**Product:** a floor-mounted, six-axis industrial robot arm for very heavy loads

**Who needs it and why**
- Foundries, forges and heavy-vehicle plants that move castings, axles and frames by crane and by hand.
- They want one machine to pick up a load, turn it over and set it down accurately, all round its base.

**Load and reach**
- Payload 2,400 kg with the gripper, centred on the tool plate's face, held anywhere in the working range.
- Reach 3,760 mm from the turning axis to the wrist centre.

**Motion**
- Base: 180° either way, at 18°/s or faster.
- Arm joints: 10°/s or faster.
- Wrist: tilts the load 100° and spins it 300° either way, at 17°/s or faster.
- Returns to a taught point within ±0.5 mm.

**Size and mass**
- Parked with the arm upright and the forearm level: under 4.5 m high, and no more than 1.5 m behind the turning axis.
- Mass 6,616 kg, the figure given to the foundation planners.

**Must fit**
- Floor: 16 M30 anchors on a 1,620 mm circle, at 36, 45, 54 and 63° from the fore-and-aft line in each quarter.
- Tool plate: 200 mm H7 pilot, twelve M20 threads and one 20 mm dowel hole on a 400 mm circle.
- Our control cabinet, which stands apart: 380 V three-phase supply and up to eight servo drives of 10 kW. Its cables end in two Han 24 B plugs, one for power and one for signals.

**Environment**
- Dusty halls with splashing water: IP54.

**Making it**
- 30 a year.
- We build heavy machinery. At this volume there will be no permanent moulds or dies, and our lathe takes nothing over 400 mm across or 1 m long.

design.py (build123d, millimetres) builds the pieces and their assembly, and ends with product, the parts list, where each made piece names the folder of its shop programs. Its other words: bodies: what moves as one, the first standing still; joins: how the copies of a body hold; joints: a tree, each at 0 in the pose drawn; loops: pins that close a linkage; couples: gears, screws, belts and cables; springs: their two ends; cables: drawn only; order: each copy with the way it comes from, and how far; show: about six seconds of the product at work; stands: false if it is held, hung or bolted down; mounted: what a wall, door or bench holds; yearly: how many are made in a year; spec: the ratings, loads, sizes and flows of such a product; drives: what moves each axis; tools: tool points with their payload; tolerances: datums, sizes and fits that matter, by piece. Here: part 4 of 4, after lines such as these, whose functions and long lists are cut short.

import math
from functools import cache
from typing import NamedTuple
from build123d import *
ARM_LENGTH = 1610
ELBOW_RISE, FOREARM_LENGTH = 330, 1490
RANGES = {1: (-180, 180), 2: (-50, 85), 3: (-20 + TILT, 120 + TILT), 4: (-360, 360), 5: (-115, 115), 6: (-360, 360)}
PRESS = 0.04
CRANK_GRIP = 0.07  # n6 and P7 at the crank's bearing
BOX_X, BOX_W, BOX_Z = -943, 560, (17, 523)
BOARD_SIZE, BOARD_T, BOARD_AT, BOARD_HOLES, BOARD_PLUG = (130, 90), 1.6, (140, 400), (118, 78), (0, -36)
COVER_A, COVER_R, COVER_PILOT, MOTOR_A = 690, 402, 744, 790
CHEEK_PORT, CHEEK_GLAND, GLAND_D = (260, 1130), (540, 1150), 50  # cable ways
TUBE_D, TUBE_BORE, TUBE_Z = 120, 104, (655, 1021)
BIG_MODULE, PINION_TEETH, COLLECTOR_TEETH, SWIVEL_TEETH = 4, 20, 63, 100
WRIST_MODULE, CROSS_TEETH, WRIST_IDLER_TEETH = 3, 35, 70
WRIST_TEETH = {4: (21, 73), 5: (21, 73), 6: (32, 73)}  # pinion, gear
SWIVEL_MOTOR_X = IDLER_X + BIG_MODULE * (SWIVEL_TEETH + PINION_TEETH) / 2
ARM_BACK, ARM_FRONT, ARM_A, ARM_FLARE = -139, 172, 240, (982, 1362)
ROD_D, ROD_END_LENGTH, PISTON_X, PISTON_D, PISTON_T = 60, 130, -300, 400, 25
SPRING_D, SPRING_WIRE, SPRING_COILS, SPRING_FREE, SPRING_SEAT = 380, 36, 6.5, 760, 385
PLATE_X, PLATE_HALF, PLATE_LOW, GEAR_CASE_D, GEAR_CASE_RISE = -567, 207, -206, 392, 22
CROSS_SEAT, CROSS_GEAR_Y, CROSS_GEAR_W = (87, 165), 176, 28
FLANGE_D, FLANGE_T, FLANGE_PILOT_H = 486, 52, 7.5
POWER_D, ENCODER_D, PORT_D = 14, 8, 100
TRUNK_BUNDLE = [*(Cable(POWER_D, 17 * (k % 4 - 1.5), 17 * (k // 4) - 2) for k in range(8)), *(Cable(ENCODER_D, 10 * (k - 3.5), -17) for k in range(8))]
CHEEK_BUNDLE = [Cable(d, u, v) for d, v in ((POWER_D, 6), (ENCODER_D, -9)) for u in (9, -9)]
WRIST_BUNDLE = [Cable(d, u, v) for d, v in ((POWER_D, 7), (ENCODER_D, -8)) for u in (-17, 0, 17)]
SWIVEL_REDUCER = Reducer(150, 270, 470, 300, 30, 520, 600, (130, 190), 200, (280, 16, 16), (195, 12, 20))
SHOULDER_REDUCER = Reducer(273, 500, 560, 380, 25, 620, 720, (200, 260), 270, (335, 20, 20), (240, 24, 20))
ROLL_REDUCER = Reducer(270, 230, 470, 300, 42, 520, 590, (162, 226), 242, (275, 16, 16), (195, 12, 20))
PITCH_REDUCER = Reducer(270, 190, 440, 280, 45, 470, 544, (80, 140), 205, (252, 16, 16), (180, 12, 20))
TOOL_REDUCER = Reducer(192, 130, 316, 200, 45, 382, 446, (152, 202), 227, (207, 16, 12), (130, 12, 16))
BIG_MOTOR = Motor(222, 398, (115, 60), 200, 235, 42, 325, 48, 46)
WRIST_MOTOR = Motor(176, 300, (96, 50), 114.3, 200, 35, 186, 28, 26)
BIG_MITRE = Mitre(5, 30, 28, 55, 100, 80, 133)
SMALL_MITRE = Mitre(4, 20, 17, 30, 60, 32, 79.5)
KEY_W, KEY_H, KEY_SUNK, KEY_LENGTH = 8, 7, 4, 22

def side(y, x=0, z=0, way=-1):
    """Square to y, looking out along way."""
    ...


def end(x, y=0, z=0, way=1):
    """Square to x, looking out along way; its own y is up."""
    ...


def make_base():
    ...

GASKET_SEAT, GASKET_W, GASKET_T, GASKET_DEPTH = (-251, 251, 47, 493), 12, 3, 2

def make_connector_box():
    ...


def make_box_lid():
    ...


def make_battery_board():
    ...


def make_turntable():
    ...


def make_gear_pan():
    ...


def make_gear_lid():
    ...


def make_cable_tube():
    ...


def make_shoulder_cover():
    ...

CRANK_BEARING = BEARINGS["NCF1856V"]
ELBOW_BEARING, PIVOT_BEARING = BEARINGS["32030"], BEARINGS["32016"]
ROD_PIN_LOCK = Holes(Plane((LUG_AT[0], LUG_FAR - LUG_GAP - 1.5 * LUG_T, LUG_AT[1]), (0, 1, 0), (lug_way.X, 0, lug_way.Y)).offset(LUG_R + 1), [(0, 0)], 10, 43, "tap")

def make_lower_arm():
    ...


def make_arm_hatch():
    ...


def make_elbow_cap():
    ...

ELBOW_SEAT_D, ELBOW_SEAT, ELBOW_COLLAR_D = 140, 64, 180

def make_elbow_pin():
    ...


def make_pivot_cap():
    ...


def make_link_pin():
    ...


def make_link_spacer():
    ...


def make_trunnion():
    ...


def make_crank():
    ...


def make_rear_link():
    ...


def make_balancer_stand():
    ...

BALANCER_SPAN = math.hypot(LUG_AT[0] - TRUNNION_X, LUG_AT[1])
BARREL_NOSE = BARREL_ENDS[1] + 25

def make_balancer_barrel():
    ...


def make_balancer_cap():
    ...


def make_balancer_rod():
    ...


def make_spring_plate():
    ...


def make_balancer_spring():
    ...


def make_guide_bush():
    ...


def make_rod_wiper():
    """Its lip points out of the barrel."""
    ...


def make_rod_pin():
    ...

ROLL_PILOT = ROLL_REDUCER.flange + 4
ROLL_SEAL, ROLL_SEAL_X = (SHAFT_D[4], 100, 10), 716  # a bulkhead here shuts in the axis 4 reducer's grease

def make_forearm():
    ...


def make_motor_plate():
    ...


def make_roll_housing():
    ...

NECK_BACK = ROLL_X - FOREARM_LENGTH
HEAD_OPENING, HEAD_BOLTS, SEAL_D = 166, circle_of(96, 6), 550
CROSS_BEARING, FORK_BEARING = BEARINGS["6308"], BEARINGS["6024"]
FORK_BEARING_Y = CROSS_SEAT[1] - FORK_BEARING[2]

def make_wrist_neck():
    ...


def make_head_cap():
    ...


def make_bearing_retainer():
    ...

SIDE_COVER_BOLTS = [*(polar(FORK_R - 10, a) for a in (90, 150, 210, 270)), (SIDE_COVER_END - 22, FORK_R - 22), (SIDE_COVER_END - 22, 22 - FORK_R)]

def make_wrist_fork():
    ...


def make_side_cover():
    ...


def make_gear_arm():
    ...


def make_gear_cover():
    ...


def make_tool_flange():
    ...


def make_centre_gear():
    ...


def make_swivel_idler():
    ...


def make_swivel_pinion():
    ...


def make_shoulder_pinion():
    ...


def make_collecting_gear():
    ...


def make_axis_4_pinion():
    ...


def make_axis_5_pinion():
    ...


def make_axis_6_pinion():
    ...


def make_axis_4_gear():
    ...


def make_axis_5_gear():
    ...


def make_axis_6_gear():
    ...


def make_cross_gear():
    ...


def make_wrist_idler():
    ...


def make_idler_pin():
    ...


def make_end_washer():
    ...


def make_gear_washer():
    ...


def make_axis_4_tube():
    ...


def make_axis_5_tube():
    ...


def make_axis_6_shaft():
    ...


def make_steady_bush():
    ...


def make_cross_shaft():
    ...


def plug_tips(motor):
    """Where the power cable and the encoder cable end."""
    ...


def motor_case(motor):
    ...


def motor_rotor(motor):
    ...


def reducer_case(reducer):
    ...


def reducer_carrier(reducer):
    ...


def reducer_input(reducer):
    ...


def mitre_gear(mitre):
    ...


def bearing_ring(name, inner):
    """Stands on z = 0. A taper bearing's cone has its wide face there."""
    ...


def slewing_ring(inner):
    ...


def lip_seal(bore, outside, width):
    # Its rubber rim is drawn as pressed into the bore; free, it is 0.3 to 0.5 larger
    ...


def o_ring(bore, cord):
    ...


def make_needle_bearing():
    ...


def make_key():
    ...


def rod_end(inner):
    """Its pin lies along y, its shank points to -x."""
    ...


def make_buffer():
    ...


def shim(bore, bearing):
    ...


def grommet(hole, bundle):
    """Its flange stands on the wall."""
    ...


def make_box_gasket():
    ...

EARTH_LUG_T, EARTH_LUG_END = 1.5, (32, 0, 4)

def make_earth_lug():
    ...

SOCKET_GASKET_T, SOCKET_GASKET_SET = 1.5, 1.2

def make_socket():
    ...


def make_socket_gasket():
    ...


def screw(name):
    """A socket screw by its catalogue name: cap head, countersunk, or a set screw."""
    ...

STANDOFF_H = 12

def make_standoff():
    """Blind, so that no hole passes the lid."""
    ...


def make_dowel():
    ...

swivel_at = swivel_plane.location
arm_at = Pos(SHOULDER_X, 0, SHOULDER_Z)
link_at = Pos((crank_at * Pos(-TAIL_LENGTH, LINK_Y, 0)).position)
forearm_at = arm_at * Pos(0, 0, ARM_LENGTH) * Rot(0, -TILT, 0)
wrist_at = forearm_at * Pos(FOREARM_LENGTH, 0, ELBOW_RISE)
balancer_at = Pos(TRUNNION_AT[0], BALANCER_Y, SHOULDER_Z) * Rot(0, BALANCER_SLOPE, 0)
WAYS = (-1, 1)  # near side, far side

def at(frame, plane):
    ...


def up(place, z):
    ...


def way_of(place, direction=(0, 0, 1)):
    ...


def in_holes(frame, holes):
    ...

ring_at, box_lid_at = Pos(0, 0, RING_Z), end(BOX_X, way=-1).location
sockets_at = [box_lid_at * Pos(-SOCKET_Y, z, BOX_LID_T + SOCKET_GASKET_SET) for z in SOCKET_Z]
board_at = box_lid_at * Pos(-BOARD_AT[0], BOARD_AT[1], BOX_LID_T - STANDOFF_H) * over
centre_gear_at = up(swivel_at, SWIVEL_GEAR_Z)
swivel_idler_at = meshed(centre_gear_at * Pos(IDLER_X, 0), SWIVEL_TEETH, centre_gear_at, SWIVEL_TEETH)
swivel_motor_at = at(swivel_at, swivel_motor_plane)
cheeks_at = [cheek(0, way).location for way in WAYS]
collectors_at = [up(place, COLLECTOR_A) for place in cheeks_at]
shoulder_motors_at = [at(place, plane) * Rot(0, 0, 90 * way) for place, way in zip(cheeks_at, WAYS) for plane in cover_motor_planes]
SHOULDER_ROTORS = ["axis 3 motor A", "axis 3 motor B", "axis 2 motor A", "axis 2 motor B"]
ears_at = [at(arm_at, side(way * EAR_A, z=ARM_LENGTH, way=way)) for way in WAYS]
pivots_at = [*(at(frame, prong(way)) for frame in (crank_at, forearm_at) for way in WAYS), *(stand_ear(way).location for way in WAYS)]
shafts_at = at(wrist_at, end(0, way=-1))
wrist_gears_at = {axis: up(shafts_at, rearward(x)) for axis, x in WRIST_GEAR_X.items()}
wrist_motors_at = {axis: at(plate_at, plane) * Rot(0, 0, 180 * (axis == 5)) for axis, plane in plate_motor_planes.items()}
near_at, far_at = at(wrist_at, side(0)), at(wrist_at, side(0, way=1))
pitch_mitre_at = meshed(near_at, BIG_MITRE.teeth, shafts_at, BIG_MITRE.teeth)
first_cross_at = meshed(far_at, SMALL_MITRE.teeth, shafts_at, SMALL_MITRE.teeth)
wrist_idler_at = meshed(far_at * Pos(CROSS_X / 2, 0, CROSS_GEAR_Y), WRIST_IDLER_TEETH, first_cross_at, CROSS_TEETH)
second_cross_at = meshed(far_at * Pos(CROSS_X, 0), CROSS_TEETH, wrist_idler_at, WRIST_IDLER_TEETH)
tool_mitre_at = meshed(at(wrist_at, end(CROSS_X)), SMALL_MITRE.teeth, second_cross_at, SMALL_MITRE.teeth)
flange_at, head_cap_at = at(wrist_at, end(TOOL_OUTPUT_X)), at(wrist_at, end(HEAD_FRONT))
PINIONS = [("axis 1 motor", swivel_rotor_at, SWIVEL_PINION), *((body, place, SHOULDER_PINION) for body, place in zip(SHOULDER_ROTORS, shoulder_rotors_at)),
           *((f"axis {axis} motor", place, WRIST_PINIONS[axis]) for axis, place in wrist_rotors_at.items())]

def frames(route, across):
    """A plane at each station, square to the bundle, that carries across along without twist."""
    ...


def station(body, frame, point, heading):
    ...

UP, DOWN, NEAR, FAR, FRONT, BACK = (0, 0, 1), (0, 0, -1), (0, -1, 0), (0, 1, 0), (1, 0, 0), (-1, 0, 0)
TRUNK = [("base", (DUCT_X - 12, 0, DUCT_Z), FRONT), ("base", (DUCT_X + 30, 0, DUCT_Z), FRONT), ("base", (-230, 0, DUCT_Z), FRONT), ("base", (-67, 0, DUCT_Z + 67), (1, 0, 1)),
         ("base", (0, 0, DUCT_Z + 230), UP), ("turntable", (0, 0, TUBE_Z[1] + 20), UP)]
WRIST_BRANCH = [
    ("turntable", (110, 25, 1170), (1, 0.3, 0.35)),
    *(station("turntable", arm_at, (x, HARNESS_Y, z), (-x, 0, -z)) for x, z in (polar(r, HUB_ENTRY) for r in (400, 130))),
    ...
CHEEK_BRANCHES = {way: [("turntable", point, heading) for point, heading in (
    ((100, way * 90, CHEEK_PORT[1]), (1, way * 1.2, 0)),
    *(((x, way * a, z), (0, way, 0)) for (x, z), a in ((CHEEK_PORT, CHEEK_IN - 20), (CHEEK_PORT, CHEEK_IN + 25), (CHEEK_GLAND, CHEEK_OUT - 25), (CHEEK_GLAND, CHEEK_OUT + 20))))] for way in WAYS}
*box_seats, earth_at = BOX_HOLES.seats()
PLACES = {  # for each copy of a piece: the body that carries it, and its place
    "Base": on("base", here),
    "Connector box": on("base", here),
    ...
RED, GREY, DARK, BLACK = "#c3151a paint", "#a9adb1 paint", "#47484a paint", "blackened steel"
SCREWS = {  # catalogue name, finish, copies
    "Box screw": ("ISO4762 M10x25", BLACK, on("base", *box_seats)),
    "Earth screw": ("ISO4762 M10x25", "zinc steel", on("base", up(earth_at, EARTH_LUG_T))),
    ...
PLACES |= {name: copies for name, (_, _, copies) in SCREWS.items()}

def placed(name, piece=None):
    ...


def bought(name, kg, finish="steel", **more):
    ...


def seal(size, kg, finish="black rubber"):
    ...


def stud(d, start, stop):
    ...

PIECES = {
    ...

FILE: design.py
    **{name: bought(f"split cable grommet for a {hole} mm hole, gripping {len(bundle)} cables, IP54", kg, "black rubber", material="rubber NBR") for name, hole, bundle, kg in (
        ("Trunk grommet", TUBE_BORE, TRUNK_BUNDLE, 0.2), ("Cheek grommet", GLAND_D, CHEEK_BUNDLE, 0.05), ("Arm grommet", PORT_D, WRIST_BUNDLE, 0.2))},
    "Box gasket": bought(f"self-adhesive closed-cell EPDM foam gasket {GASKET_W} x {GASKET_T}", 0.01, "black rubber", material="foam"),
    "Earth lug": bought("crimp ring terminal 6 mm2, M10, tinned copper", 0.006, "zinc steel"),
    "Axis 4 tube seal": seal("80 x 100 x 10", 0.04),
    "Tube seal": seal("120 x 150 x 12", 0.1),
    "Link seal": seal("100 x 125 x 12", 0.07),
    "Elbow seal": seal("180 x 225 x 15", 0.3),
    "Rod wiper": bought("rod wiper 60 x 70 x 7, NBR in a steel case", 0.02, "black rubber", material="rubber NBR"),
    "Fork seal": seal("440 x 550 x 18", 2.4, RED),  # made to size by the seal's supplier
    "Shoulder O-ring": {"bought": f"ORING {COVER_PILOT - 1}x5"},
    "Plate O-ring": {"bought": f"ORING {GEAR_CASE_D - 0.5}x3"},
    "Housing O-ring": {"bought": f"ORING {ROLL_PILOT - 0.5}x3"},
    "Head O-ring": {"bought": f"ORING {HEAD_OPENING - 0.5}x3"},
    "Power socket": bought("keyed bulkhead socket Han 24 B, six 4-pole modules for 8 motors, 830 V 40 A, earthed frame", 0.5, "light grey paint"),
    "Signal socket": bought("keyed bulkhead socket Han 24 B, 108 contacts, 250 V 10 A", 0.45, "light grey paint"),
    "Socket gasket": bought(f"flange gasket for Han 24 B, NBR, {SOCKET_GASKET_T} thick", 0.004, "black rubber", material="rubber NBR"),
    "Standoff": {"bought": f"STANDOFF M3x{STANDOFF_H}"},
    "Dowel": {"bought": "ISO2338 10x24"},
    "Grease plug": {"bought": "ISO4026 M20x20"},
    "Fill plug": {"bought": "ISO4026 M12x12"},
    **{name: {"bought": size, "finish": finish} for name, (size, finish, _) in SCREWS.items()},
    "Stop screw": bought("socket cap screw ISO 4762 M36 x 55, 12.9", 0.9, BLACK, threads=stud(36, (0, 0, 0), (0, 0, -55))),
    "Inner ring screw": bought("countersunk socket screw ISO 10642 M16 x 60, 10.9", 0.1, BLACK, threads=stud(16, (0, 0, -10), (0, 0, -60)))}
for name, piece in PIECES.items():
    if "folder" in piece:
        piece["folder"] = piece["folder"] or name.lower().replace(" ", "_")

TOLERANCES = {  # held closer than the mill usually holds: two journals that no wheel reaches
    "Crank": {"features": [{"at": [0, 15 - ARM_A, (CRANK_BEARING[0] + CRANK_GRIP) / 2], "size": "js7"}]},
    "Wrist neck": {"features": [{"at": [0, FORK_BEARING_Y + 15, (FORK_BEARING[0] + PRESS) / 2], "size": "js7"}]}}

BODIES = {}
for name, copies in PLACES.items():
    for number, (body, _) in enumerate(copies, 1):
        BODIES.setdefault(body, []).append(f"{name}-{number}")


# ======== Motion
def xyz(vector):
    return [round(v, 5) for v in Vector(vector)]


def hinge(name, on, moves, place, **more):
    """About the place's z."""
    return {"name": name, "type": "hinge", "on": on, "moves": moves, "at": xyz(place.position), "axis": xyz(way_of(place)), **more}


def main_axis(number, on, moves, place, others=None):
    return hinge(f"axis {number}", on, moves, place, range=RANGES[number], after={f"axis {axis}": (others or {}).get(axis, 0) for axis in RANGES if axis != number})


def shaft(name, on, place):
    return hinge(name, on, name, place)


shoulder_at, elbow_at = at(arm_at, side(0, way=1)), at(forearm_at, side(0, way=1))
ROTOR_HOUSINGS = ["turntable"] * 5 + ["forearm"] * 3
# Axes 2 and 3 meet buffers 2.5 degrees past their ranges. The controller alone limits the other axes,
# keeps axis 3 between 75 degrees behind axis 2 and 65 ahead of it, and keeps the wrist off floor, base and turntable.
JOINTS = [
    main_axis(1, "base", "turntable", ring_at),
    main_axis(2, "turntable", "lower arm", shoulder_at, {3: 14}),
    main_axis(3, "turntable", "crank", shoulder_at, {2: 55}),
    hinge("elbow", "lower arm", "forearm", elbow_at),
    hinge("link pivot", "crank", "rear link", at(link_at, side(0, way=1))),
    hinge("balancer pivot", "turntable", "balancer", at(balancer_at, side(0, way=1))),
    {**hinge("balancer stroke", "balancer", "balancer rod", at(balancer_at, end(BARREL_NOSE)), range=(-25, 290)), "type": "slide"},
    main_axis(4, "forearm", "wrist neck", at(wrist_at, end(NECK_BACK))),
    main_axis(5, "wrist neck", "wrist fork", far_at),
    main_axis(6, "wrist fork", "tool flange", flange_at),
    shaft("axis 1 input", "turntable", centre_gear_at),
    shaft("axis 1 idler", "turntable", swivel_idler_at),
    *(shaft(f"axis {axis} input", "turntable", place) for axis, place in zip((3, 2), collectors_at)),
    *(shaft(f"axis {axis} shaft", "forearm", place) for axis, place in wrist_gears_at.items()),
    shaft("axis 5 input", "wrist neck", pitch_mitre_at),
    shaft("axis 5 mitre", "wrist neck", up(shafts_at, BIG_MITRE.back)),
    shaft("axis 6 mitre", "wrist neck", up(shafts_at, SMALL_MITRE.back)),
    shaft("first cross shaft", "wrist neck", first_cross_at),
    shaft("first cross gear", "wrist fork", up(first_cross_at, CROSS_GEAR_Y)),
    shaft("wrist idler", "wrist fork", wrist_idler_at),
    shaft("second cross shaft", "wrist fork", second_cross_at),
    shaft("axis 6 input", "wrist fork", tool_mitre_at),
    *(shaft(body, housing, place) for (body, place, _), housing in zip(PINIONS, ROTOR_HOUSINGS))]
LOOPS = [
    {"between": ["rear link", "forearm"], "at": xyz(up(link_at, ARM_LENGTH).position), "axis": [0, 1, 0]},
    {"between": ["balancer rod", "lower arm"], "at": xyz((balancer_at * Pos(BALANCER_SPAN, 0)).position), "axis": [0, 1, 0]},
    *({"between": pair, "at": xyz(up(PLACES["Key"][number - 1][1], KEY_SUNK).position), "axis": xyz(way_of(PLACES["Key"][number - 1][1], (0, 1, 0)))}
      for number, *pair in ((3, "axis 5 shaft", "axis 5 mitre"), (8, "first cross shaft", "first cross gear"), (5, "axis 6 shaft", "axis 6 mitre")))]


def mesh(follows, drive, ratio, follower, driver):
    return {"follows": follows, "drive": drive, "ratio": ratio, "between": [follower, driver]}


def reduced(follows, drive, ratio, unit, number=1):
    return {**mesh(follows, drive, ratio, f"{unit} reducer input-{number}", f"{unit} reducer output-{number}"), "unit": True}


COUPLES = [
    reduced("axis 1 input", "axis 1", -SWIVEL_REDUCER.ratio, "Axis 1"),
    mesh("axis 1 idler", "axis 1 input", -1, "Swivel idler-1", "Centre gear-1"),
    mesh("axis 1 motor", "axis 1 idler", -SWIVEL_TEETH / PINION_TEETH, "Swivel pinion-1", "Swivel idler-1"),
    reduced("axis 3 input", "axis 3", -SHOULDER_REDUCER.ratio, "Shoulder", 1),
    reduced("axis 2 input", "axis 2", SHOULDER_REDUCER.ratio, "Shoulder", 2),
    *(mesh(rotor, f"axis {3 - k // 2} input", -COLLECTOR_TEETH / PINION_TEETH, f"Shoulder pinion-{k + 1}", f"Collecting gear-{k // 2 + 1}") for k, rotor in enumerate(SHOULDER_ROTORS)),
    reduced("axis 4 shaft", "axis 4", -ROLL_REDUCER.ratio, "Axis 4"),
    reduced("axis 5 input", "axis 5", -PITCH_REDUCER.ratio, "Axis 5"),
    mesh("axis 5 mitre", "axis 5 input", -1, "Large mitre gear-1", "Large mitre gear-2"),
    reduced("axis 6 input", "axis 6", TOOL_REDUCER.ratio, "Axis 6"),
    mesh("second cross shaft", "axis 6 input", -1, "Small mitre gear-3", "Small mitre gear-4"),
    mesh("wrist idler", "second cross shaft", -CROSS_TEETH / WRIST_IDLER_TEETH, "Wrist idler-1", "Cross gear-2"),
    mesh("first cross gear", "wrist idler", -WRIST_IDLER_TEETH / CROSS_TEETH, "Cross gear-1", "Wrist idler-1"),
    mesh("axis 6 mitre", "first cross shaft", -1, "Small mitre gear-1", "Small mitre gear-2"),
    *(mesh(f"axis {axis} motor", f"axis {axis} shaft", -gear / pinion, f"Axis {axis} pinion-1", f"Axis {axis} gear-1") for axis, (pinion, gear) in WRIST_TEETH.items())]

EFFICIENCY = 0.8


def drive(axis, name, number, motor, motors, ratio, speed, **more):
    """Rated: the motors' rated torque through the gearing. Peak: twice that, which the reducer bears only for moments."""
    # At this robot's 2 to 7 rpm the reducers work up to their start-and-stop torque; their life rating at 15 rpm is under half of it
    rated = round(motors * motor.newton_metres * ratio * EFFICIENCY, -2)
    return {"joint": f"axis {axis}", "by": [f"{name}-{number}", f"{name} rotor-{number}"], "rated": rated, "peak": 2 * rated, "speed": speed, "brake": True, **more}


SHOULDER_RATIO = SHOULDER_REDUCER.ratio * COLLECTOR_TEETH / PINION_TEETH
WRIST_RATIOS = {axis: reducer.ratio * WRIST_TEETH[axis][1] / WRIST_TEETH[axis][0] for axis, reducer in ((4, ROLL_REDUCER), (5, PITCH_REDUCER), (6, TOOL_REDUCER))}
# Two motors share axis 2, and two axis 3, of which the first is named; the motor of axis 6 turns with axis 4 as well
DRIVES = [
    drive(1, "Servo motor", 1, BIG_MOTOR, 1, SWIVEL_REDUCER.ratio * SWIVEL_TEETH / PINION_TEETH, 20),
    drive(2, "Servo motor", 4, BIG_MOTOR, 2, SHOULDER_RATIO, 12),
    drive(3, "Servo motor", 2, BIG_MOTOR, 2, SHOULDER_RATIO, 12),
    drive(4, "Wrist motor", 1, WRIST_MOTOR, 1, WRIST_RATIOS[4], 19),
    drive(5, "Wrist motor", 2, WRIST_MOTOR, 1, WRIST_RATIOS[5], 19, **{"with": "axis 4"}),
    drive(6, "Wrist motor", 3, WRIST_MOTOR, 1, WRIST_RATIOS[6], 40, **{"with": "axis 5"})]

POSES = [
    (0, 40, 35, 0, 57, 0), (45, -15, -10, 0, 102, 0), (-70, 25, 20, 90, -40, 180), (0, 0, 0, 0, 0, 0)]


def copies(*names):
    """A piece's name stands for all of its copies."""
    return [copy for name in names for copy in ([f"{name}-{k + 1}" for k in range(len(PLACES[name]))] if name in PLACES else [name])]


def pressed(inner, outer):
    """Pairs the copies in turn; a single one stands for all."""
    inner, outer = copies(*inner.split(", ")), copies(*outer.split(", "))
    return [[inner[k % len(inner)], outer[k % len(outer)], "press"] for k in range(max(len(inner), len(outer)))]


PIVOT_SEATS = "Crank, Crank, Forearm, Forearm, Balancer stand, Balancer stand"
JOINS = [join for inner, outer in (
    ("Trunk grommet", "Connector box, Cable tube"), ("Cheek grommet", "Turntable"), ("Arm grommet", "Lower arm, Forearm"), ("Stop screw", "Stop buffer"),
    ("Axis 4 tube seal", "Forearm"), ("Axis 6 shaft", "Steady bush"),
    ("Standoff", "Box lid"), ("Tube seal", "Base"), ("Dowel", "Gear pan"), ("Cable tube", "Gear lid"), ("Axis 1 reducer input", "Centre gear"),
    ("Idler pin", "Idler bearing inner ring"), ("Idler bearing outer ring", "Swivel idler, Wrist idler"),
    ("Crank", "Crank bearing inner ring"), ("Crank bearing outer ring", "Lower arm"),
    ("Trunnion", "Balancer barrel"), ("Guide bush", "Balancer barrel"), ("Rod wiper", "Guide bush"), ("Rod pin", "Lower arm"), ("Link pin", "Rear link"),
    ("Link pin-1, Link pin-1, Link pin-2, Link pin-2, Trunnion", "Pivot bearing inner ring"), ("Pivot bearing outer ring", PIVOT_SEATS), ("Link seal", "Crank, Crank, Forearm, Forearm"),
    ("Elbow pin", "Forearm"), ("Elbow pin", "Elbow bearing inner ring"), ("Elbow bearing outer ring", "Lower arm"), ("Elbow seal", "Lower arm"),
    ("Axis 4 tube", "Axis 4 reducer input, Axis 4 tube bearing inner ring, Axis 4 gear"), ("Axis 4 tube bearing outer ring", "Forearm"),
    ("Axis 5 tube", "Axis 5 tube bearing inner ring, Axis 5 gear"), ("Axis 5 tube bearing outer ring", "Wrist neck"), ("Needle bearing", "Axis 5 tube"),
    ("Axis 6 shaft", "Axis 6 shaft bearing inner ring, Axis 6 gear"), ("Axis 6 shaft bearing outer ring", "Motor plate"),
    ("Axis 5 reducer input", "Large mitre gear-2"), ("Axis 6 reducer input", "Small mitre gear-4"), ("Fork seal", "Wrist neck"),
    ("Wrist neck", "Fork bearing inner ring"), ("Fork bearing outer ring", "Gear arm"),
    ("Cross shaft", "Small mitre gear-2, Small mitre gear-3"), ("Cross shaft-1, Cross shaft-1, Cross shaft-2, Cross shaft-2", "Cross bearing inner ring"),
    ("Cross bearing outer ring", "Wrist neck, Wrist neck, Wrist fork, Wrist fork"))
    for join in pressed(inner, outer)] + [["Box gasket-1", "Connector box-1", "glue"]]


# ======== Cables
def bundled(cable, route, across):
    """The route's stations, shifted to the cable's place in the bundle."""
    return [(body, plane.from_local_coords((cable.u, cable.v, 0)), plane.z_dir) for (body, _, _), plane in zip(route, frames(route, across))]


def plugged(body, frame, tip, lead):
    return [station(body, frame, (tip[0] + x, *tip[1:]), (-1, 0, 0)) for x in (lead, 0)]


def branch(number, power):
    """From the top of the cable tube to a plug of the motor with this number."""
    tip = plug_tips(BIG_MOTOR if number < 5 else WRIST_MOTOR)[not power]
    if number == 0:
        cable = CHEEK_BUNDLE[2 * (not power)]._replace(u=0)
        low = [station("turntable", swivel_at, *point) for point in (((130, 110, 1130), (1, 0.55, 0)), ((SWIVEL_MOTOR_X, 230, 1130), FRONT))]
        rise = station("turntable", swivel_motor_at, (tip[0] + 75 + cable.d, 0, tip[2] - 85), UP)
        return [*bundled(cable, low, FAR), rise, *plugged("turntable", swivel_motor_at, tip, 10)]
    if number < 5:
        cable = CHEEK_BUNDLE[2 * (not power) + number % 2]
        return [*bundled(cable, CHEEK_BRANCHES[WAYS[number > 2]], UP), *plugged("turntable", shoulder_motors_at[number - 1], tip, 90)]
    axis = number - 1
    frame, stations = wrist_motors_at[axis], bundled(WRIST_BUNDLE[3 * (not power) + axis - 4], WRIST_BRANCH, FAR)
    x = PLATE_X - tip[2]
    if axis != 5:  # through the gap between the motors to the near side
        turn = (forearm_at.inverse() * frame * Pos(tip)).position
        gap, swing = ELBOW_RISE + 42, (turn.Z + ELBOW_RISE + 42) / 2
        stations += [station("forearm", forearm_at, point, heading) for point, heading in (
            ((x + 16 * (axis - 5), 250, gap), NEAR), ((x + 16 * (axis - 5), turn.Y - 10, gap), NEAR), ((x, turn.Y - 10 - abs(swing - gap), swing), (0, 0, swing - gap)))]
    return stations + plugged("forearm", frame, tip, 10)


def motor_cable(number, power):
    column, row = number % 4 - 1.5, number // 4
    cable = TRUNK_BUNDLE[number + 8 * (not power)]
    socket = station("base", sockets_at[not power], (22 * column, 16 * row - 8, -14), DOWN)
    trunk = bundled(cable, TRUNK, FAR)
    rise = ("base", (socket[1] + trunk[0][1]) / 2, trunk[0][1] - socket[1] - Vector(130, 0, 0))
    return wired(cable.d, [socket, rise, *trunk, *branch(number, power)])


def wired(d, stations):
    return {"d": d, "finish": "black rubber", "through": [[body, [round(v, 1) for v in point], [round(v, 3) for v in Vector(heading).normalized()]] for body, point, heading in stations]}


CABLES = [
    *(motor_cable(number, power) for power in (True, False) for number in range(8)),
    wired(5, [station("base", board_at, (*BOARD_PLUG, 9), UP), ("base", (BOX_X + 80, 0, 320), (0, -1, -0.5)), station("base", sockets_at[1], (-44, 0, -14), UP)]),
    wired(5, [station("base", sockets_at[0], (46, 0, -14), DOWN), ("base", (BOX_X + 110, -215, 280), (0.3, 0, 1)), station("base", earth_at, EARTH_LUG_END, BACK)])]


# ======== Order of assembly
def put(way, travel, *names):
    return {"put": [name if name[0] == "@" else copy for name in names for copy in copies(name)], "from": xyz(way), "travel": travel}


def put_by(path, *names):
    return {"put": [copy for name in names for copy in copies(name)], "path": [xyz(move) for move in path]}


def group(name, first, *steps):
    return {"group": name, "steps": [{"put": copies(*first.split(", "))}, *steps]}


def share(name, k, parts):
    size = len(PLACES[name]) // parts
    return copies(name)[k * size:(k + 1) * size]


def rings(name, number=1):
    return f"{name} inner ring-{number}", f"{name} outer ring-{number}"


def unit(name, number=1):
    return [f"{name} reducer {part}-{number}" for part in ("case", "output", "input")]


def fit_motor(k):
    """Each motor takes its pinion on the bench."""
    name, number = ("Servo motor", k + 1) if k < 5 else ("Wrist motor", k - 4)
    pinion = copies("Swivel pinion", "Shoulder pinion", "Axis 4 pinion", "Axis 5 pinion", "Axis 6 pinion")[k]
    end_screw = copies("Swivel pinion screw, thread lock", "Shoulder pinion screw, thread lock", "Axis 4 pinion screw, thread lock", "Axis 5 pinion screw, thread lock", "Gear screw, thread lock-5")[k]
    body, way = PINIONS[k][0], way_of(PINIONS[k][1])
    motor, screws = (f"{name}-{number}", f"{name} rotor-{number}"), put(way, 500, *share("Motor screw", k, 8))
    shaft_end = [put(-way, 200, pinion), put(-way, 30, f"End washer-{k + 1}"), put(-way, 130, end_screw)]
    return [group(body, ", ".join(motor), *shaft_end), put(way, 300, f"@{body}"), screws]


def fit_retainer(number):
    return [put(FAR, 60, f"Bearing retainer-{number}"), put(FAR, 60, *share("Retainer screw, thread lock", number - 1, 3))]


def fit_idler(number, gear, way):
    return [put(way, 120, f"Idler pin-{number}"), group(f"idler {number}", gear, put(way if number == 2 else -Vector(way), 60, *rings("Idler bearing", number)), *(fit_retainer(3) if number == 2 else [])), put(way, 120, f"@idler {number}"),
            put(way, 100, f"End washer-{8 + number}"), put(way, 140, f"Idler screw, thread lock-{number}")]


def fit_pivot(k):
    way = way_of(pivots_at[k])
    cap, screws = (f"Pivot cap-{k - 1}", share("Pivot cap screw", k - 2, 2)) if k in (2, 3) else (f"Dark pivot cap-{k + 1 - 2 * (k > 3)}", share("Dark cap screw", k - 2 * (k > 3), 4))
    inside = [put(way, 100, f"Link spacer-{k + 1}"), put(way, 100, f"Link seal-{k + 1}")] if k < 4 else [put(way, 130, f"Trunnion-{k - 3}")]
    return [*inside, put(way, 100, *rings("Pivot bearing", k + 1)), put(way, 60, f"Pivot shim-{k + 1}"), put(way, 60, cap), put(way, 60, *screws)]


def fit_shoulder(k):
    way = way_of(cheeks_at[k])
    return [put(way, 420, *unit("Shoulder", k + 1)), put(way, 200, *share("Shoulder case screw", k, 2)), put(way, 400, *share("Shoulder output screw", k, 2)),
            put(way, 80, f"Collecting gear-{k + 1}"), put(way, 30, f"Gear washer-{k + 1}"), put(way, 60, f"Gear screw, thread lock-{k + 1}"),
            put(way, 100, f"Shoulder O-ring-{k + 1}"), put(way, 140, f"Shoulder cover-{k + 1}"), put(way, 160, *share("Shoulder cover screw", k, 2)),
            *fit_motor(2 * k + 1), *fit_motor(2 * k + 2), put(UP, 120, f"Grease plug-{k + 1}"), 
            *(step for n in (2 * k + 1, 2 * k + 2) for step in (group(f"stop {n}", f"Stop screw-{n}", put(-way, 50, f"Stop buffer-{n}")), {"put": [f"@stop {n}"], "path": [xyz(-way * 58), [900, 0, 0]]}))]


def fit_elbow(k):
    way = way_of(ears_at[k])
    return [put(way, 220, f"Elbow pin-{k + 1}"), put(way, 130, f"Elbow seal-{k + 1}"), put(way, 110, *rings("Elbow bearing", k + 1)), put(way, 60, f"Elbow shim-{k + 1}"), put(way, 60, f"Elbow cap-{k + 1}"), put(way, 70, *share("Elbow cap screw", k, 2))]


def fit_key(number):
    return put(way_of(PLACES["Key"][number - 1][1]), 20, f"Key-{number}")


def cross_shaft(k):
    return [group(f"cross shaft {k}", f"Cross shaft-{k}", put(NEAR, 100, *rings("Cross bearing", 2 * k - 1)), put(FAR, 90, *rings("Cross bearing", 2 * k)), fit_key(5 + 2 * k), fit_key(6 + 2 * k),
                  put(NEAR, 70, f"Small mitre gear-{k + 1}")), put(FAR, 260, f"@cross shaft {k}"), *fit_retainer(k)]


ahead, rod_way = way_of(forearm_at, FRONT), way_of(balancer_at, FRONT)
ORDER = [
    {"put": ["Base-1"]},
    put(UP, 80, "Tube seal"),
    group("turntable", "Turntable", put(DOWN, 220, *rings("Slewing bearing")), put(DOWN, 220, "Outer ring screw")),
    put(UP, 200, "@turntable"),
    *(put(way_of(place), 60, f"Cheek grommet-{k + 1}") for k, (_, place) in enumerate(PLACES["Cheek grommet"])),
    put(DOWN, 800, "Inner ring screw"),  # run in loosely, and tightened once the reducer has centred the turntable
    put(UP, 1500, *unit("Axis 1")),
    put(UP, 1400, "Axis 1 case screw"),
    put(UP, 1500, "Axis 1 output screw"),
    put(UP, 1400, "Gear pan"),
    put(UP, 1300, "Dowel"),
    put(UP, 1300, "Centre gear"),
    *fit_idler(1, "Swivel idler", UP),
    put(UP, 1300, "Gear lid"),
    put(UP, 1300, "Gear housing screw", "Gear lid screw"),
    put(UP, 1600, "Cable tube"),
    put(UP, 1300, "Trunk grommet-2", "Fill plug-1"),
    *fit_motor(0),
    put(UP, 1400, "Balancer stand"),
    put(UP, 1400, "Stand screw"),
    group("spring plate", "Spring plate", put(rod_way, 40, "Spring guide screw, thread lock")),
    group("spring rod", "Balancer rod", put(-rod_way, 40, "@spring plate"), put(-rod_way, 80, "Spring plate screw, thread lock")),
    group("balancer", "Balancer barrel", put(rod_way, 90, "Guide bush"), put(rod_way, 30, "Rod wiper"), put(-rod_way, 800, "Balancer spring"), put(-rod_way, 800, "@spring rod"), put(rod_way, 80, "Rod end", "Rod end ball"),
          put(-rod_way, 40, "Balancer cap"), put(-rod_way, 80, "Balancer cap screw")),
    put(UP, 900, "@balancer"),
    *fit_pivot(4), *fit_pivot(5),
    group("arm and crank", "Lower arm", put(BACK, 80, "Arm hatch"), put(BACK, 80, "Hatch screw"), put(UP, 600, "Arm grommet-1"), put(NEAR, 160, *rings("Crank bearing")), put_by([(0, -60, 0), (0, 0, -900)], "Crank"),
          put(UP, 500, "Rear link"), put(NEAR, 300, "Link pin-1"), *fit_pivot(0), *fit_pivot(1)),
    put(UP, 1000, "@arm and crank"),
    put_by([(0, -130, 0), (0, 0, 900)], "Rod pin"),  # a jack draws the rod out against the spring's 5 kN meanwhile
    put_by([way_of(in_holes(arm_at, ROD_PIN_LOCK)[0]) * 60, (0, 0, -200), (1100, 0, 0)], "Rod pin screw, thread lock"),
    *fit_shoulder(0), *fit_shoulder(1),
    group("axis 4 shaft", "Axis 4 tube", fit_key(1)),
    group("axis 6 shaft", "Axis 6 shaft", put(ahead, 1100, "Steady bush")),
    group("wrist shafts", "Axis 5 tube", put(-ahead, 40, "Needle bearing-2"), put(ahead, 2100, "@axis 6 shaft"), put(ahead, 90, "Needle bearing-1"), put(ahead, 150, *rings("Axis 5 tube bearing")), fit_key(3),
          put(ahead, 130, "Large mitre gear-1"), fit_key(5), put(ahead, 70, "Small mitre gear-1")),
    group("axis 5 drive", ", ".join(unit("Axis 5")), put(FAR, 80, "Large mitre gear-2")),
    group("axis 6 drive", ", ".join(unit("Axis 6")), put(-ahead, 70, "Small mitre gear-4")),
    group("fork", "Wrist fork", put(way_of(forearm_at), 60, "Fill plug-3"), *cross_shaft(2)),
    group("gear arm", "Gear arm", put(NEAR, 60, *rings("Fork bearing"))),
    group("wrist", "Axis 4 housing",
          put(-ahead, 300, *unit("Axis 4")), put(-ahead, 140, "Axis 4 case screw"), put(ahead, 60, "Wrist neck"), put(-ahead, 320, "Axis 4 output screw"), put(-ahead, 200, "@axis 4 shaft"),
          put(ahead, 2300, "@wrist shafts"), put(ahead, 200, "Head O-ring"), put(ahead, 200, "Head cap"), put(ahead, 200, "Head cap screw", "Fill plug-2"), *cross_shaft(1),
          put(NEAR, 320, "@axis 5 drive"), put(NEAR, 220, "Axis 5 case screw"), put(NEAR, 90, "Fork seal"),
          put_by([(0, -46, 0), ahead * 700], "@fork"), put(NEAR, 160, "Fork screw"), put(NEAR, 40, "Side cover"), put(NEAR, 40, *copies("Wrist cover screw")[:len(SIDE_COVER_BOLTS)]),
          put(FAR, 240, "@gear arm"), put(FAR, 260, "Gear arm screw"), put(FAR, 200, "Cross gear"), put(FAR, 100, "End washer-11", "End washer-12"), put(FAR, 100, "Gear screw, thread lock-3", "Gear screw, thread lock-4"), *fit_idler(2, "Wrist idler", FAR),
          put(FAR, 140, "Gear cover"), put(FAR, 160, *copies("Wrist cover screw")[len(SIDE_COVER_BOLTS):]),
          put(ahead, 200, "@axis 6 drive"), put(ahead, 300, "Axis 6 case screw"), put(ahead, 40, "Tool flange"), put(ahead, 100, "Flange screw")),
    group("motor plate", "Motor plate", put(ahead, 60, *rings("Axis 6 shaft bearing")), put(ahead, 40, "Plate O-ring")),
    group("forearm", "Forearm",
          put(way_of(forearm_at), 60, "Grease plug-3"), put(FAR, 60, "Arm grommet-2"), put(ahead, 80, "Axis 4 tube seal"), put(ahead, 40, "Housing O-ring"), put(ahead, 1400, "@wrist"),
          *(put_by([ahead * 170, (0, 0, way * 800)], *share("Housing screw", k, 2)) for k, way in enumerate((1, -1))),
          put(-ahead, 1100, *rings("Axis 4 tube bearing")), fit_key(2), put(-ahead, 1100, "Axis 4 gear"), fit_key(4), put(-ahead, 1000, "Axis 5 gear"), fit_key(6), put(-ahead, 1000, "Axis 6 gear"),
          put(-ahead, 900, "@motor plate"), put(-ahead, 900, "Motor plate screw"), *fit_motor(5), *fit_motor(6), *fit_motor(7)),
    put(UP, 600, "@forearm"),
    *fit_elbow(0), *fit_elbow(1),
    put(NEAR, 300, "Link pin-2"),
    *fit_pivot(2), *fit_pivot(3),
    put(BACK, 300, "Connector box"),
    put(BACK, 300, "Box screw", "Earth lug", "Trunk grommet-1"),
    put(BACK, 300, "Earth screw"),
    put(BACK, 30, "Box gasket"),
    group("box lid", "Box lid", put(BACK, 30, "Standoff"), put(BACK, 20, "Socket gasket"), put(BACK, 40, "Power socket", "Signal socket"), put(BACK, 60, "Socket screw"), put(FRONT, 30, "Battery board"), put(FRONT, 30, "Board screw")),
    put(BACK, 60, "@box lid"),
    put(BACK, 60, "Box lid screw")]

if __name__ == "__main__":
    assembly = Compound(children=[
        *placed("Base", make_base()),  # Base
        *placed("Connector box", make_connector_box()),  # Connector box
        *placed("Box lid", make_box_lid()),  # Box lid
        *placed("Box gasket", make_box_gasket()),  # Box gasket
        *placed("Earth lug", make_earth_lug()),  # Earth lug
        *placed("Trunk grommet", grommet(TUBE_BORE, TRUNK_BUNDLE)),  # Trunk grommet
        *placed("Cheek grommet", grommet(GLAND_D, CHEEK_BUNDLE)),  # Cheek grommet
        *placed("Arm grommet", grommet(PORT_D, WRIST_BUNDLE)),  # Arm grommet
        *placed("Power socket", make_socket()),  # Power socket
        *placed("Signal socket", make_socket()),  # Signal socket
        *placed("Socket gasket", make_socket_gasket()),  # Socket gasket
        *placed("Standoff", make_standoff()),  # Standoff
        *placed("Battery board", make_battery_board()),  # Battery board
        *placed("Tube seal", lip_seal(TUBE_D, 150, 12)),  # Tube seal
        *placed("Slewing bearing inner ring", slewing_ring(inner=True)),  # Slewing bearing inner ring
        *placed("Slewing bearing outer ring", slewing_ring(inner=False)),  # Slewing bearing outer ring
        *placed("Turntable", make_turntable()),  # Turntable
        *placed("Axis 1 reducer case", reducer_case(SWIVEL_REDUCER)),  # Axis 1 reducer case
        *placed("Axis 1 reducer output", reducer_carrier(SWIVEL_REDUCER)),  # Axis 1 reducer output
        *placed("Axis 1 reducer input", reducer_input(SWIVEL_REDUCER)),  # Axis 1 reducer input
        *placed("Gear pan", make_gear_pan()),  # Gear pan
        *placed("Gear lid", make_gear_lid()),  # Gear lid
        *placed("Dowel", make_dowel()),  # Dowel
        *placed("Cable tube", make_cable_tube()),  # Cable tube
        *placed("Centre gear", make_centre_gear()),  # Centre gear
        *placed("Swivel idler", make_swivel_idler()),  # Swivel idler
        *placed("Idler pin", make_idler_pin()),  # Idler pin
        *placed("Idler bearing inner ring", bearing_ring("3208", inner=True)),  # Idler bearing inner ring
        *placed("Idler bearing outer ring", bearing_ring("3208", inner=False)),  # Idler bearing outer ring
        *placed("Servo motor", motor_case(BIG_MOTOR)),  # Servo motor
        *placed("Servo motor rotor", motor_rotor(BIG_MOTOR)),  # Servo motor rotor
        *placed("Swivel pinion", make_swivel_pinion()),  # Swivel pinion
        *placed("Shoulder pinion", make_shoulder_pinion()),  # Shoulder pinion
        *placed("End washer", make_end_washer()),  # End washer
        *placed("Shoulder reducer case", reducer_case(SHOULDER_REDUCER)),  # Shoulder reducer case
        *placed("Shoulder reducer output", reducer_carrier(SHOULDER_REDUCER)),  # Shoulder reducer output
        *placed("Shoulder reducer input", reducer_input(SHOULDER_REDUCER)),  # Shoulder reducer input
        *placed("Collecting gear", make_collecting_gear()),  # Collecting gear
        *placed("Gear washer", make_gear_washer()),  # Gear washer
        *placed("Shoulder cover", make_shoulder_cover()),  # Shoulder cover
        *placed("Shoulder O-ring", o_ring(COVER_PILOT - 1, 5)),  # Shoulder O-ring
        *placed("Stop buffer", make_buffer()),  # Stop buffer
        *placed("Grease plug", screw("ISO4026 M20x20")),  # Grease plug
        *placed("Fill plug", screw("ISO4026 M12x12")),  # Fill plug
        *placed("Lower arm", make_lower_arm()),  # Lower arm
        *placed("Arm hatch", make_arm_hatch()),  # Arm hatch
        *placed("Crank", make_crank()),  # Crank
        *placed("Crank bearing inner ring", bearing_ring("NCF1856V", inner=True)),  # Crank bearing inner ring
        *placed("Crank bearing outer ring", bearing_ring("NCF1856V", inner=False)),  # Crank bearing outer ring
        *placed("Balancer stand", make_balancer_stand()),  # Balancer stand
        *placed("Balancer barrel", make_balancer_barrel()),  # Balancer barrel
        *placed("Balancer cap", make_balancer_cap()),  # Balancer cap
        *placed("Trunnion", make_trunnion()),  # Trunnion
        *placed("Guide bush", make_guide_bush()),  # Guide bush
        *placed("Rod wiper", make_rod_wiper()),  # Rod wiper
        *placed("Balancer spring", make_balancer_spring()),  # Balancer spring
        *placed("Spring plate", make_spring_plate()),  # Spring plate
        *placed("Balancer rod", make_balancer_rod()),  # Balancer rod
        *placed("Rod end", rod_end(inner=False)),  # Rod end
        *placed("Rod end ball", rod_end(inner=True)),  # Rod end ball
        *placed("Rod pin", make_rod_pin()),  # Rod pin
        *placed("Rear link", make_rear_link()),  # Rear link
        *placed("Link pin", make_link_pin()),  # Link pin
        *placed("Link spacer", make_link_spacer()),  # Link spacer
        *placed("Link seal", lip_seal(100, PIVOT_BEARING[1], 12)),  # Link seal
        *placed("Pivot bearing inner ring", bearing_ring("32016", inner=True)),  # Pivot bearing inner ring
        *placed("Pivot bearing outer ring", bearing_ring("32016", inner=False)),  # Pivot bearing outer ring
        *placed("Pivot shim", shim(100, PIVOT_BEARING)),  # Pivot shim
        *placed("Pivot cap", make_pivot_cap()),  # Pivot cap
        *placed("Dark pivot cap", make_pivot_cap()),  # Dark pivot cap
        *placed("Elbow pin", make_elbow_pin()),  # Elbow pin
        *placed("Elbow seal", lip_seal(ELBOW_COLLAR_D, ELBOW_BEARING[1], 15)),  # Elbow seal
        *placed("Elbow bearing inner ring", bearing_ring("32030", inner=True)),  # Elbow bearing inner ring
        *placed("Elbow bearing outer ring", bearing_ring("32030", inner=False)),  # Elbow bearing outer ring
        *placed("Elbow shim", shim(200, ELBOW_BEARING)),  # Elbow shim
        *placed("Elbow cap", make_elbow_cap()),  # Elbow cap
        *placed("Forearm", make_forearm()),  # Forearm
        *placed("Motor plate", make_motor_plate()),  # Motor plate
        *placed("Plate O-ring", o_ring(GEAR_CASE_D - 0.5, 3)),  # Plate O-ring
        *placed("Wrist motor", motor_case(WRIST_MOTOR)),  # Wrist motor
        *placed("Wrist motor rotor", motor_rotor(WRIST_MOTOR)),  # Wrist motor rotor
        *placed("Axis 4 pinion", make_axis_4_pinion()),  # Axis 4 pinion
        *placed("Axis 5 pinion", make_axis_5_pinion()),  # Axis 5 pinion
        *placed("Axis 6 pinion", make_axis_6_pinion()),  # Axis 6 pinion
        *placed("Axis 4 gear", make_axis_4_gear()),  # Axis 4 gear
        *placed("Axis 5 gear", make_axis_5_gear()),  # Axis 5 gear
        *placed("Axis 6 gear", make_axis_6_gear()),  # Axis 6 gear
        *placed("Axis 4 tube", make_axis_4_tube()),  # Axis 4 tube
        *placed("Axis 5 tube", make_axis_5_tube()),  # Axis 5 tube
        *placed("Axis 6 shaft", make_axis_6_shaft()),  # Axis 6 shaft
        *placed("Steady bush", make_steady_bush()),  # Steady bush
        *placed("Axis 4 tube seal", lip_seal(*ROLL_SEAL)),  # Axis 4 tube seal
        *placed("Key", make_key()),  # Key
        *placed("Axis 4 tube bearing inner ring", bearing_ring("6016", inner=True)),  # Axis 4 tube bearing inner ring
        *placed("Axis 4 tube bearing outer ring", bearing_ring("6016", inner=False)),  # Axis 4 tube bearing outer ring
        *placed("Axis 5 tube bearing inner ring", bearing_ring("6211", inner=True)),  # Axis 5 tube bearing inner ring
        *placed("Axis 5 tube bearing outer ring", bearing_ring("6211", inner=False)),  # Axis 5 tube bearing outer ring
        *placed("Axis 6 shaft bearing inner ring", bearing_ring("6206", inner=True)),  # Axis 6 shaft bearing inner ring
        *placed("Axis 6 shaft bearing outer ring", bearing_ring("6206", inner=False)),  # Axis 6 shaft bearing outer ring
        *placed("Needle bearing", make_needle_bearing()),  # Needle bearing
        *placed("Axis 4 housing", make_roll_housing()),  # Axis 4 housing
        *placed("Housing O-ring", o_ring(ROLL_PILOT - 0.5, 3)),  # Housing O-ring
        *placed("Axis 4 reducer case", reducer_case(ROLL_REDUCER)),  # Axis 4 reducer case
        *placed("Axis 4 reducer output", reducer_carrier(ROLL_REDUCER)),  # Axis 4 reducer output
        *placed("Axis 4 reducer input", reducer_input(ROLL_REDUCER)),  # Axis 4 reducer input
        *placed("Wrist neck", make_wrist_neck()),  # Wrist neck
        *placed("Head cap", make_head_cap()),  # Head cap
        *placed("Head O-ring", o_ring(HEAD_OPENING - 0.5, 3)),  # Head O-ring
        *placed("Large mitre gear", mitre_gear(BIG_MITRE)),  # Large mitre gear
        *placed("Small mitre gear", mitre_gear(SMALL_MITRE)),  # Small mitre gear
        *placed("Axis 5 reducer case", reducer_case(PITCH_REDUCER)),  # Axis 5 reducer case
        *placed("Axis 5 reducer output", reducer_carrier(PITCH_REDUCER)),  # Axis 5 reducer output
        *placed("Axis 5 reducer input", reducer_input(PITCH_REDUCER)),  # Axis 5 reducer input
        *placed("Fork seal", lip_seal(PITCH_REDUCER.output, SEAL_D, 18)),  # Fork seal
        *placed("Wrist fork", make_wrist_fork()),  # Wrist fork
        *placed("Side cover", make_side_cover()),  # Side cover
        *placed("Gear arm", make_gear_arm()),  # Gear arm
        *placed("Gear cover", make_gear_cover()),  # Gear cover
        *placed("Fork bearing inner ring", bearing_ring("6024", inner=True)),  # Fork bearing inner ring
        *placed("Fork bearing outer ring", bearing_ring("6024", inner=False)),  # Fork bearing outer ring
        *placed("Cross shaft", make_cross_shaft()),  # Cross shaft
        *placed("Cross bearing inner ring", bearing_ring("6308", inner=True)),  # Cross bearing inner ring
        *placed("Cross bearing outer ring", bearing_ring("6308", inner=False)),  # Cross bearing outer ring
        *placed("Cross gear", make_cross_gear()),  # Cross gear
        *placed("Wrist idler", make_wrist_idler()),  # Wrist idler
        *placed("Bearing retainer", make_bearing_retainer()),  # Bearing retainer
        *placed("Axis 6 reducer case", reducer_case(TOOL_REDUCER)),  # Axis 6 reducer case
        *placed("Axis 6 reducer output", reducer_carrier(TOOL_REDUCER)),  # Axis 6 reducer output

        *placed("Axis 6 reducer input", reducer_input(TOOL_REDUCER)),  # Axis 6 reducer input
        *placed("Tool flange", make_tool_flange()),  # Tool flange
        *placed("Box screw"),  # Box screw
        *placed("Earth screw"),  # Earth screw
        *placed("Box lid screw"),  # Box lid screw
        *placed("Socket screw"),  # Socket screw
        *placed("Board screw"),  # Board screw
        *placed("Inner ring screw"),  # Inner ring screw
        *placed("Outer ring screw"),  # Outer ring screw
        *placed("Axis 1 case screw"),  # Axis 1 case screw
        *placed("Axis 1 output screw"),  # Axis 1 output screw
        *placed("Gear housing screw"),  # Gear housing screw
        *placed("Gear lid screw"),  # Gear lid screw
        *placed("Idler screw, thread lock"),  # Idler screw, thread lock
        *placed("Motor screw"),  # Motor screw
        *placed("Swivel pinion screw, thread lock"),  # Swivel pinion screw, thread lock
        *placed("Shoulder pinion screw, thread lock"),  # Shoulder pinion screw, thread lock
        *placed("Axis 4 pinion screw, thread lock"),  # Axis 4 pinion screw, thread lock
        *placed("Axis 5 pinion screw, thread lock"),  # Axis 5 pinion screw, thread lock
        *placed("Gear screw, thread lock"),  # Gear screw, thread lock
        *placed("Shoulder case screw"),  # Shoulder case screw
        *placed("Shoulder output screw"),  # Shoulder output screw
        *placed("Shoulder cover screw"),  # Shoulder cover screw
        *placed("Stop screw"),  # Stop screw
        *placed("Stand screw"),  # Stand screw
        *placed("Balancer cap screw"),  # Balancer cap screw
        *placed("Spring plate screw, thread lock"),  # Spring plate screw, thread lock
        *placed("Spring guide screw, thread lock"),  # Spring guide screw, thread lock
        *placed("Rod pin screw, thread lock"),  # Rod pin screw, thread lock
        *placed("Pivot cap screw"),  # Pivot cap screw
        *placed("Dark cap screw"),  # Dark cap screw
        *placed("Elbow cap screw"),  # Elbow cap screw
        *placed("Hatch screw"),  # Hatch screw
        *placed("Motor plate screw"),  # Motor plate screw
        *placed("Housing screw"),  # Housing screw
        *placed("Axis 4 case screw"),  # Axis 4 case screw
        *placed("Axis 4 output screw"),  # Axis 4 output screw
        *placed("Head cap screw"),  # Head cap screw
        *placed("Axis 5 case screw"),  # Axis 5 case screw
        *placed("Fork screw"),  # Fork screw
        *placed("Retainer screw, thread lock"),  # Retainer screw, thread lock
        *placed("Gear arm screw"),  # Gear arm screw
        *placed("Wrist cover screw"),  # Wrist cover screw
        *placed("Axis 6 case screw"),  # Axis 6 case screw
        *placed("Flange screw"),  # Flange screw
    ])

product = {
    "name": "Heavy payload industrial robot arm",
    "yearly": 30,
    "pieces": PIECES,
    "bodies": BODIES,
    "joins": JOINS,
    "joints": JOINTS,
    "loops": LOOPS,
    "couples": COUPLES,
    "drives": DRIVES,
    "tools": [{"on": "Tool flange-1", "at": xyz(up(flange_at, FLANGE_T).position), "payload_kg": 2400}],
    "springs": [{"copy": "Balancer spring-1", "from": ["balancer rod", xyz((balancer_at * Pos(PISTON_X, 0)).position)], "to": ["balancer", xyz((balancer_at * Pos(SPRING_SEAT, 0)).position)]}],
    # The robot works in a fenced cell. The cabinet is fed with 380 V three-phase through its main switch and fuses;
    # its stop button and the cell's gate drop the drives' contactors and all brakes. It feeds these rails:
    #   motors: one inverter output each, 400 V; 21 A rated and 42 A for moments on axes 1 to 3 (five motors), 18 A and 36 A on axes 4 to 6;
    #     Power socket, cables 1 to 8 (4 x 4 mm2 + 2 x 1 mm2), the motors' power plugs
    #   brakes: 24 V, 1.5 A each, from each drive's brake output; Signal socket, the 1 mm2 pair of cables 1 to 8.
    #     The pairs' short ends from one socket to the other are not drawn
    #   earth: the Power socket's frame; cable 18 (6 mm2) to the Earth screw in the base, and the fourth core of cables 1 to 8
    #     to each motor's case; the joint faces under lug and motors are left bare
    #   encoders and winding thermistors: 5 V, 0.15 A each, from each drive's feedback input; Signal socket, cables 9 to 16 (4 pairs), the encoder plugs
    #   turn counters: 3.6 V, under 1 mA, from the Battery board; cable 17 to the Signal socket, and on through cables 9 to 16
    "cables": CABLES,
    "tolerances": TOLERANCES,
    "order": ORDER,
    "show": [{"move": {f"axis {axis}": angle for axis, angle in zip(RANGES, pose)}, "seconds": 1.5} for pose in POSES],
    "stands": False,
    "mounted": ["Base-1"],
    "spec": {"grams": 6616000, "ip": 54, "volts": 380}}
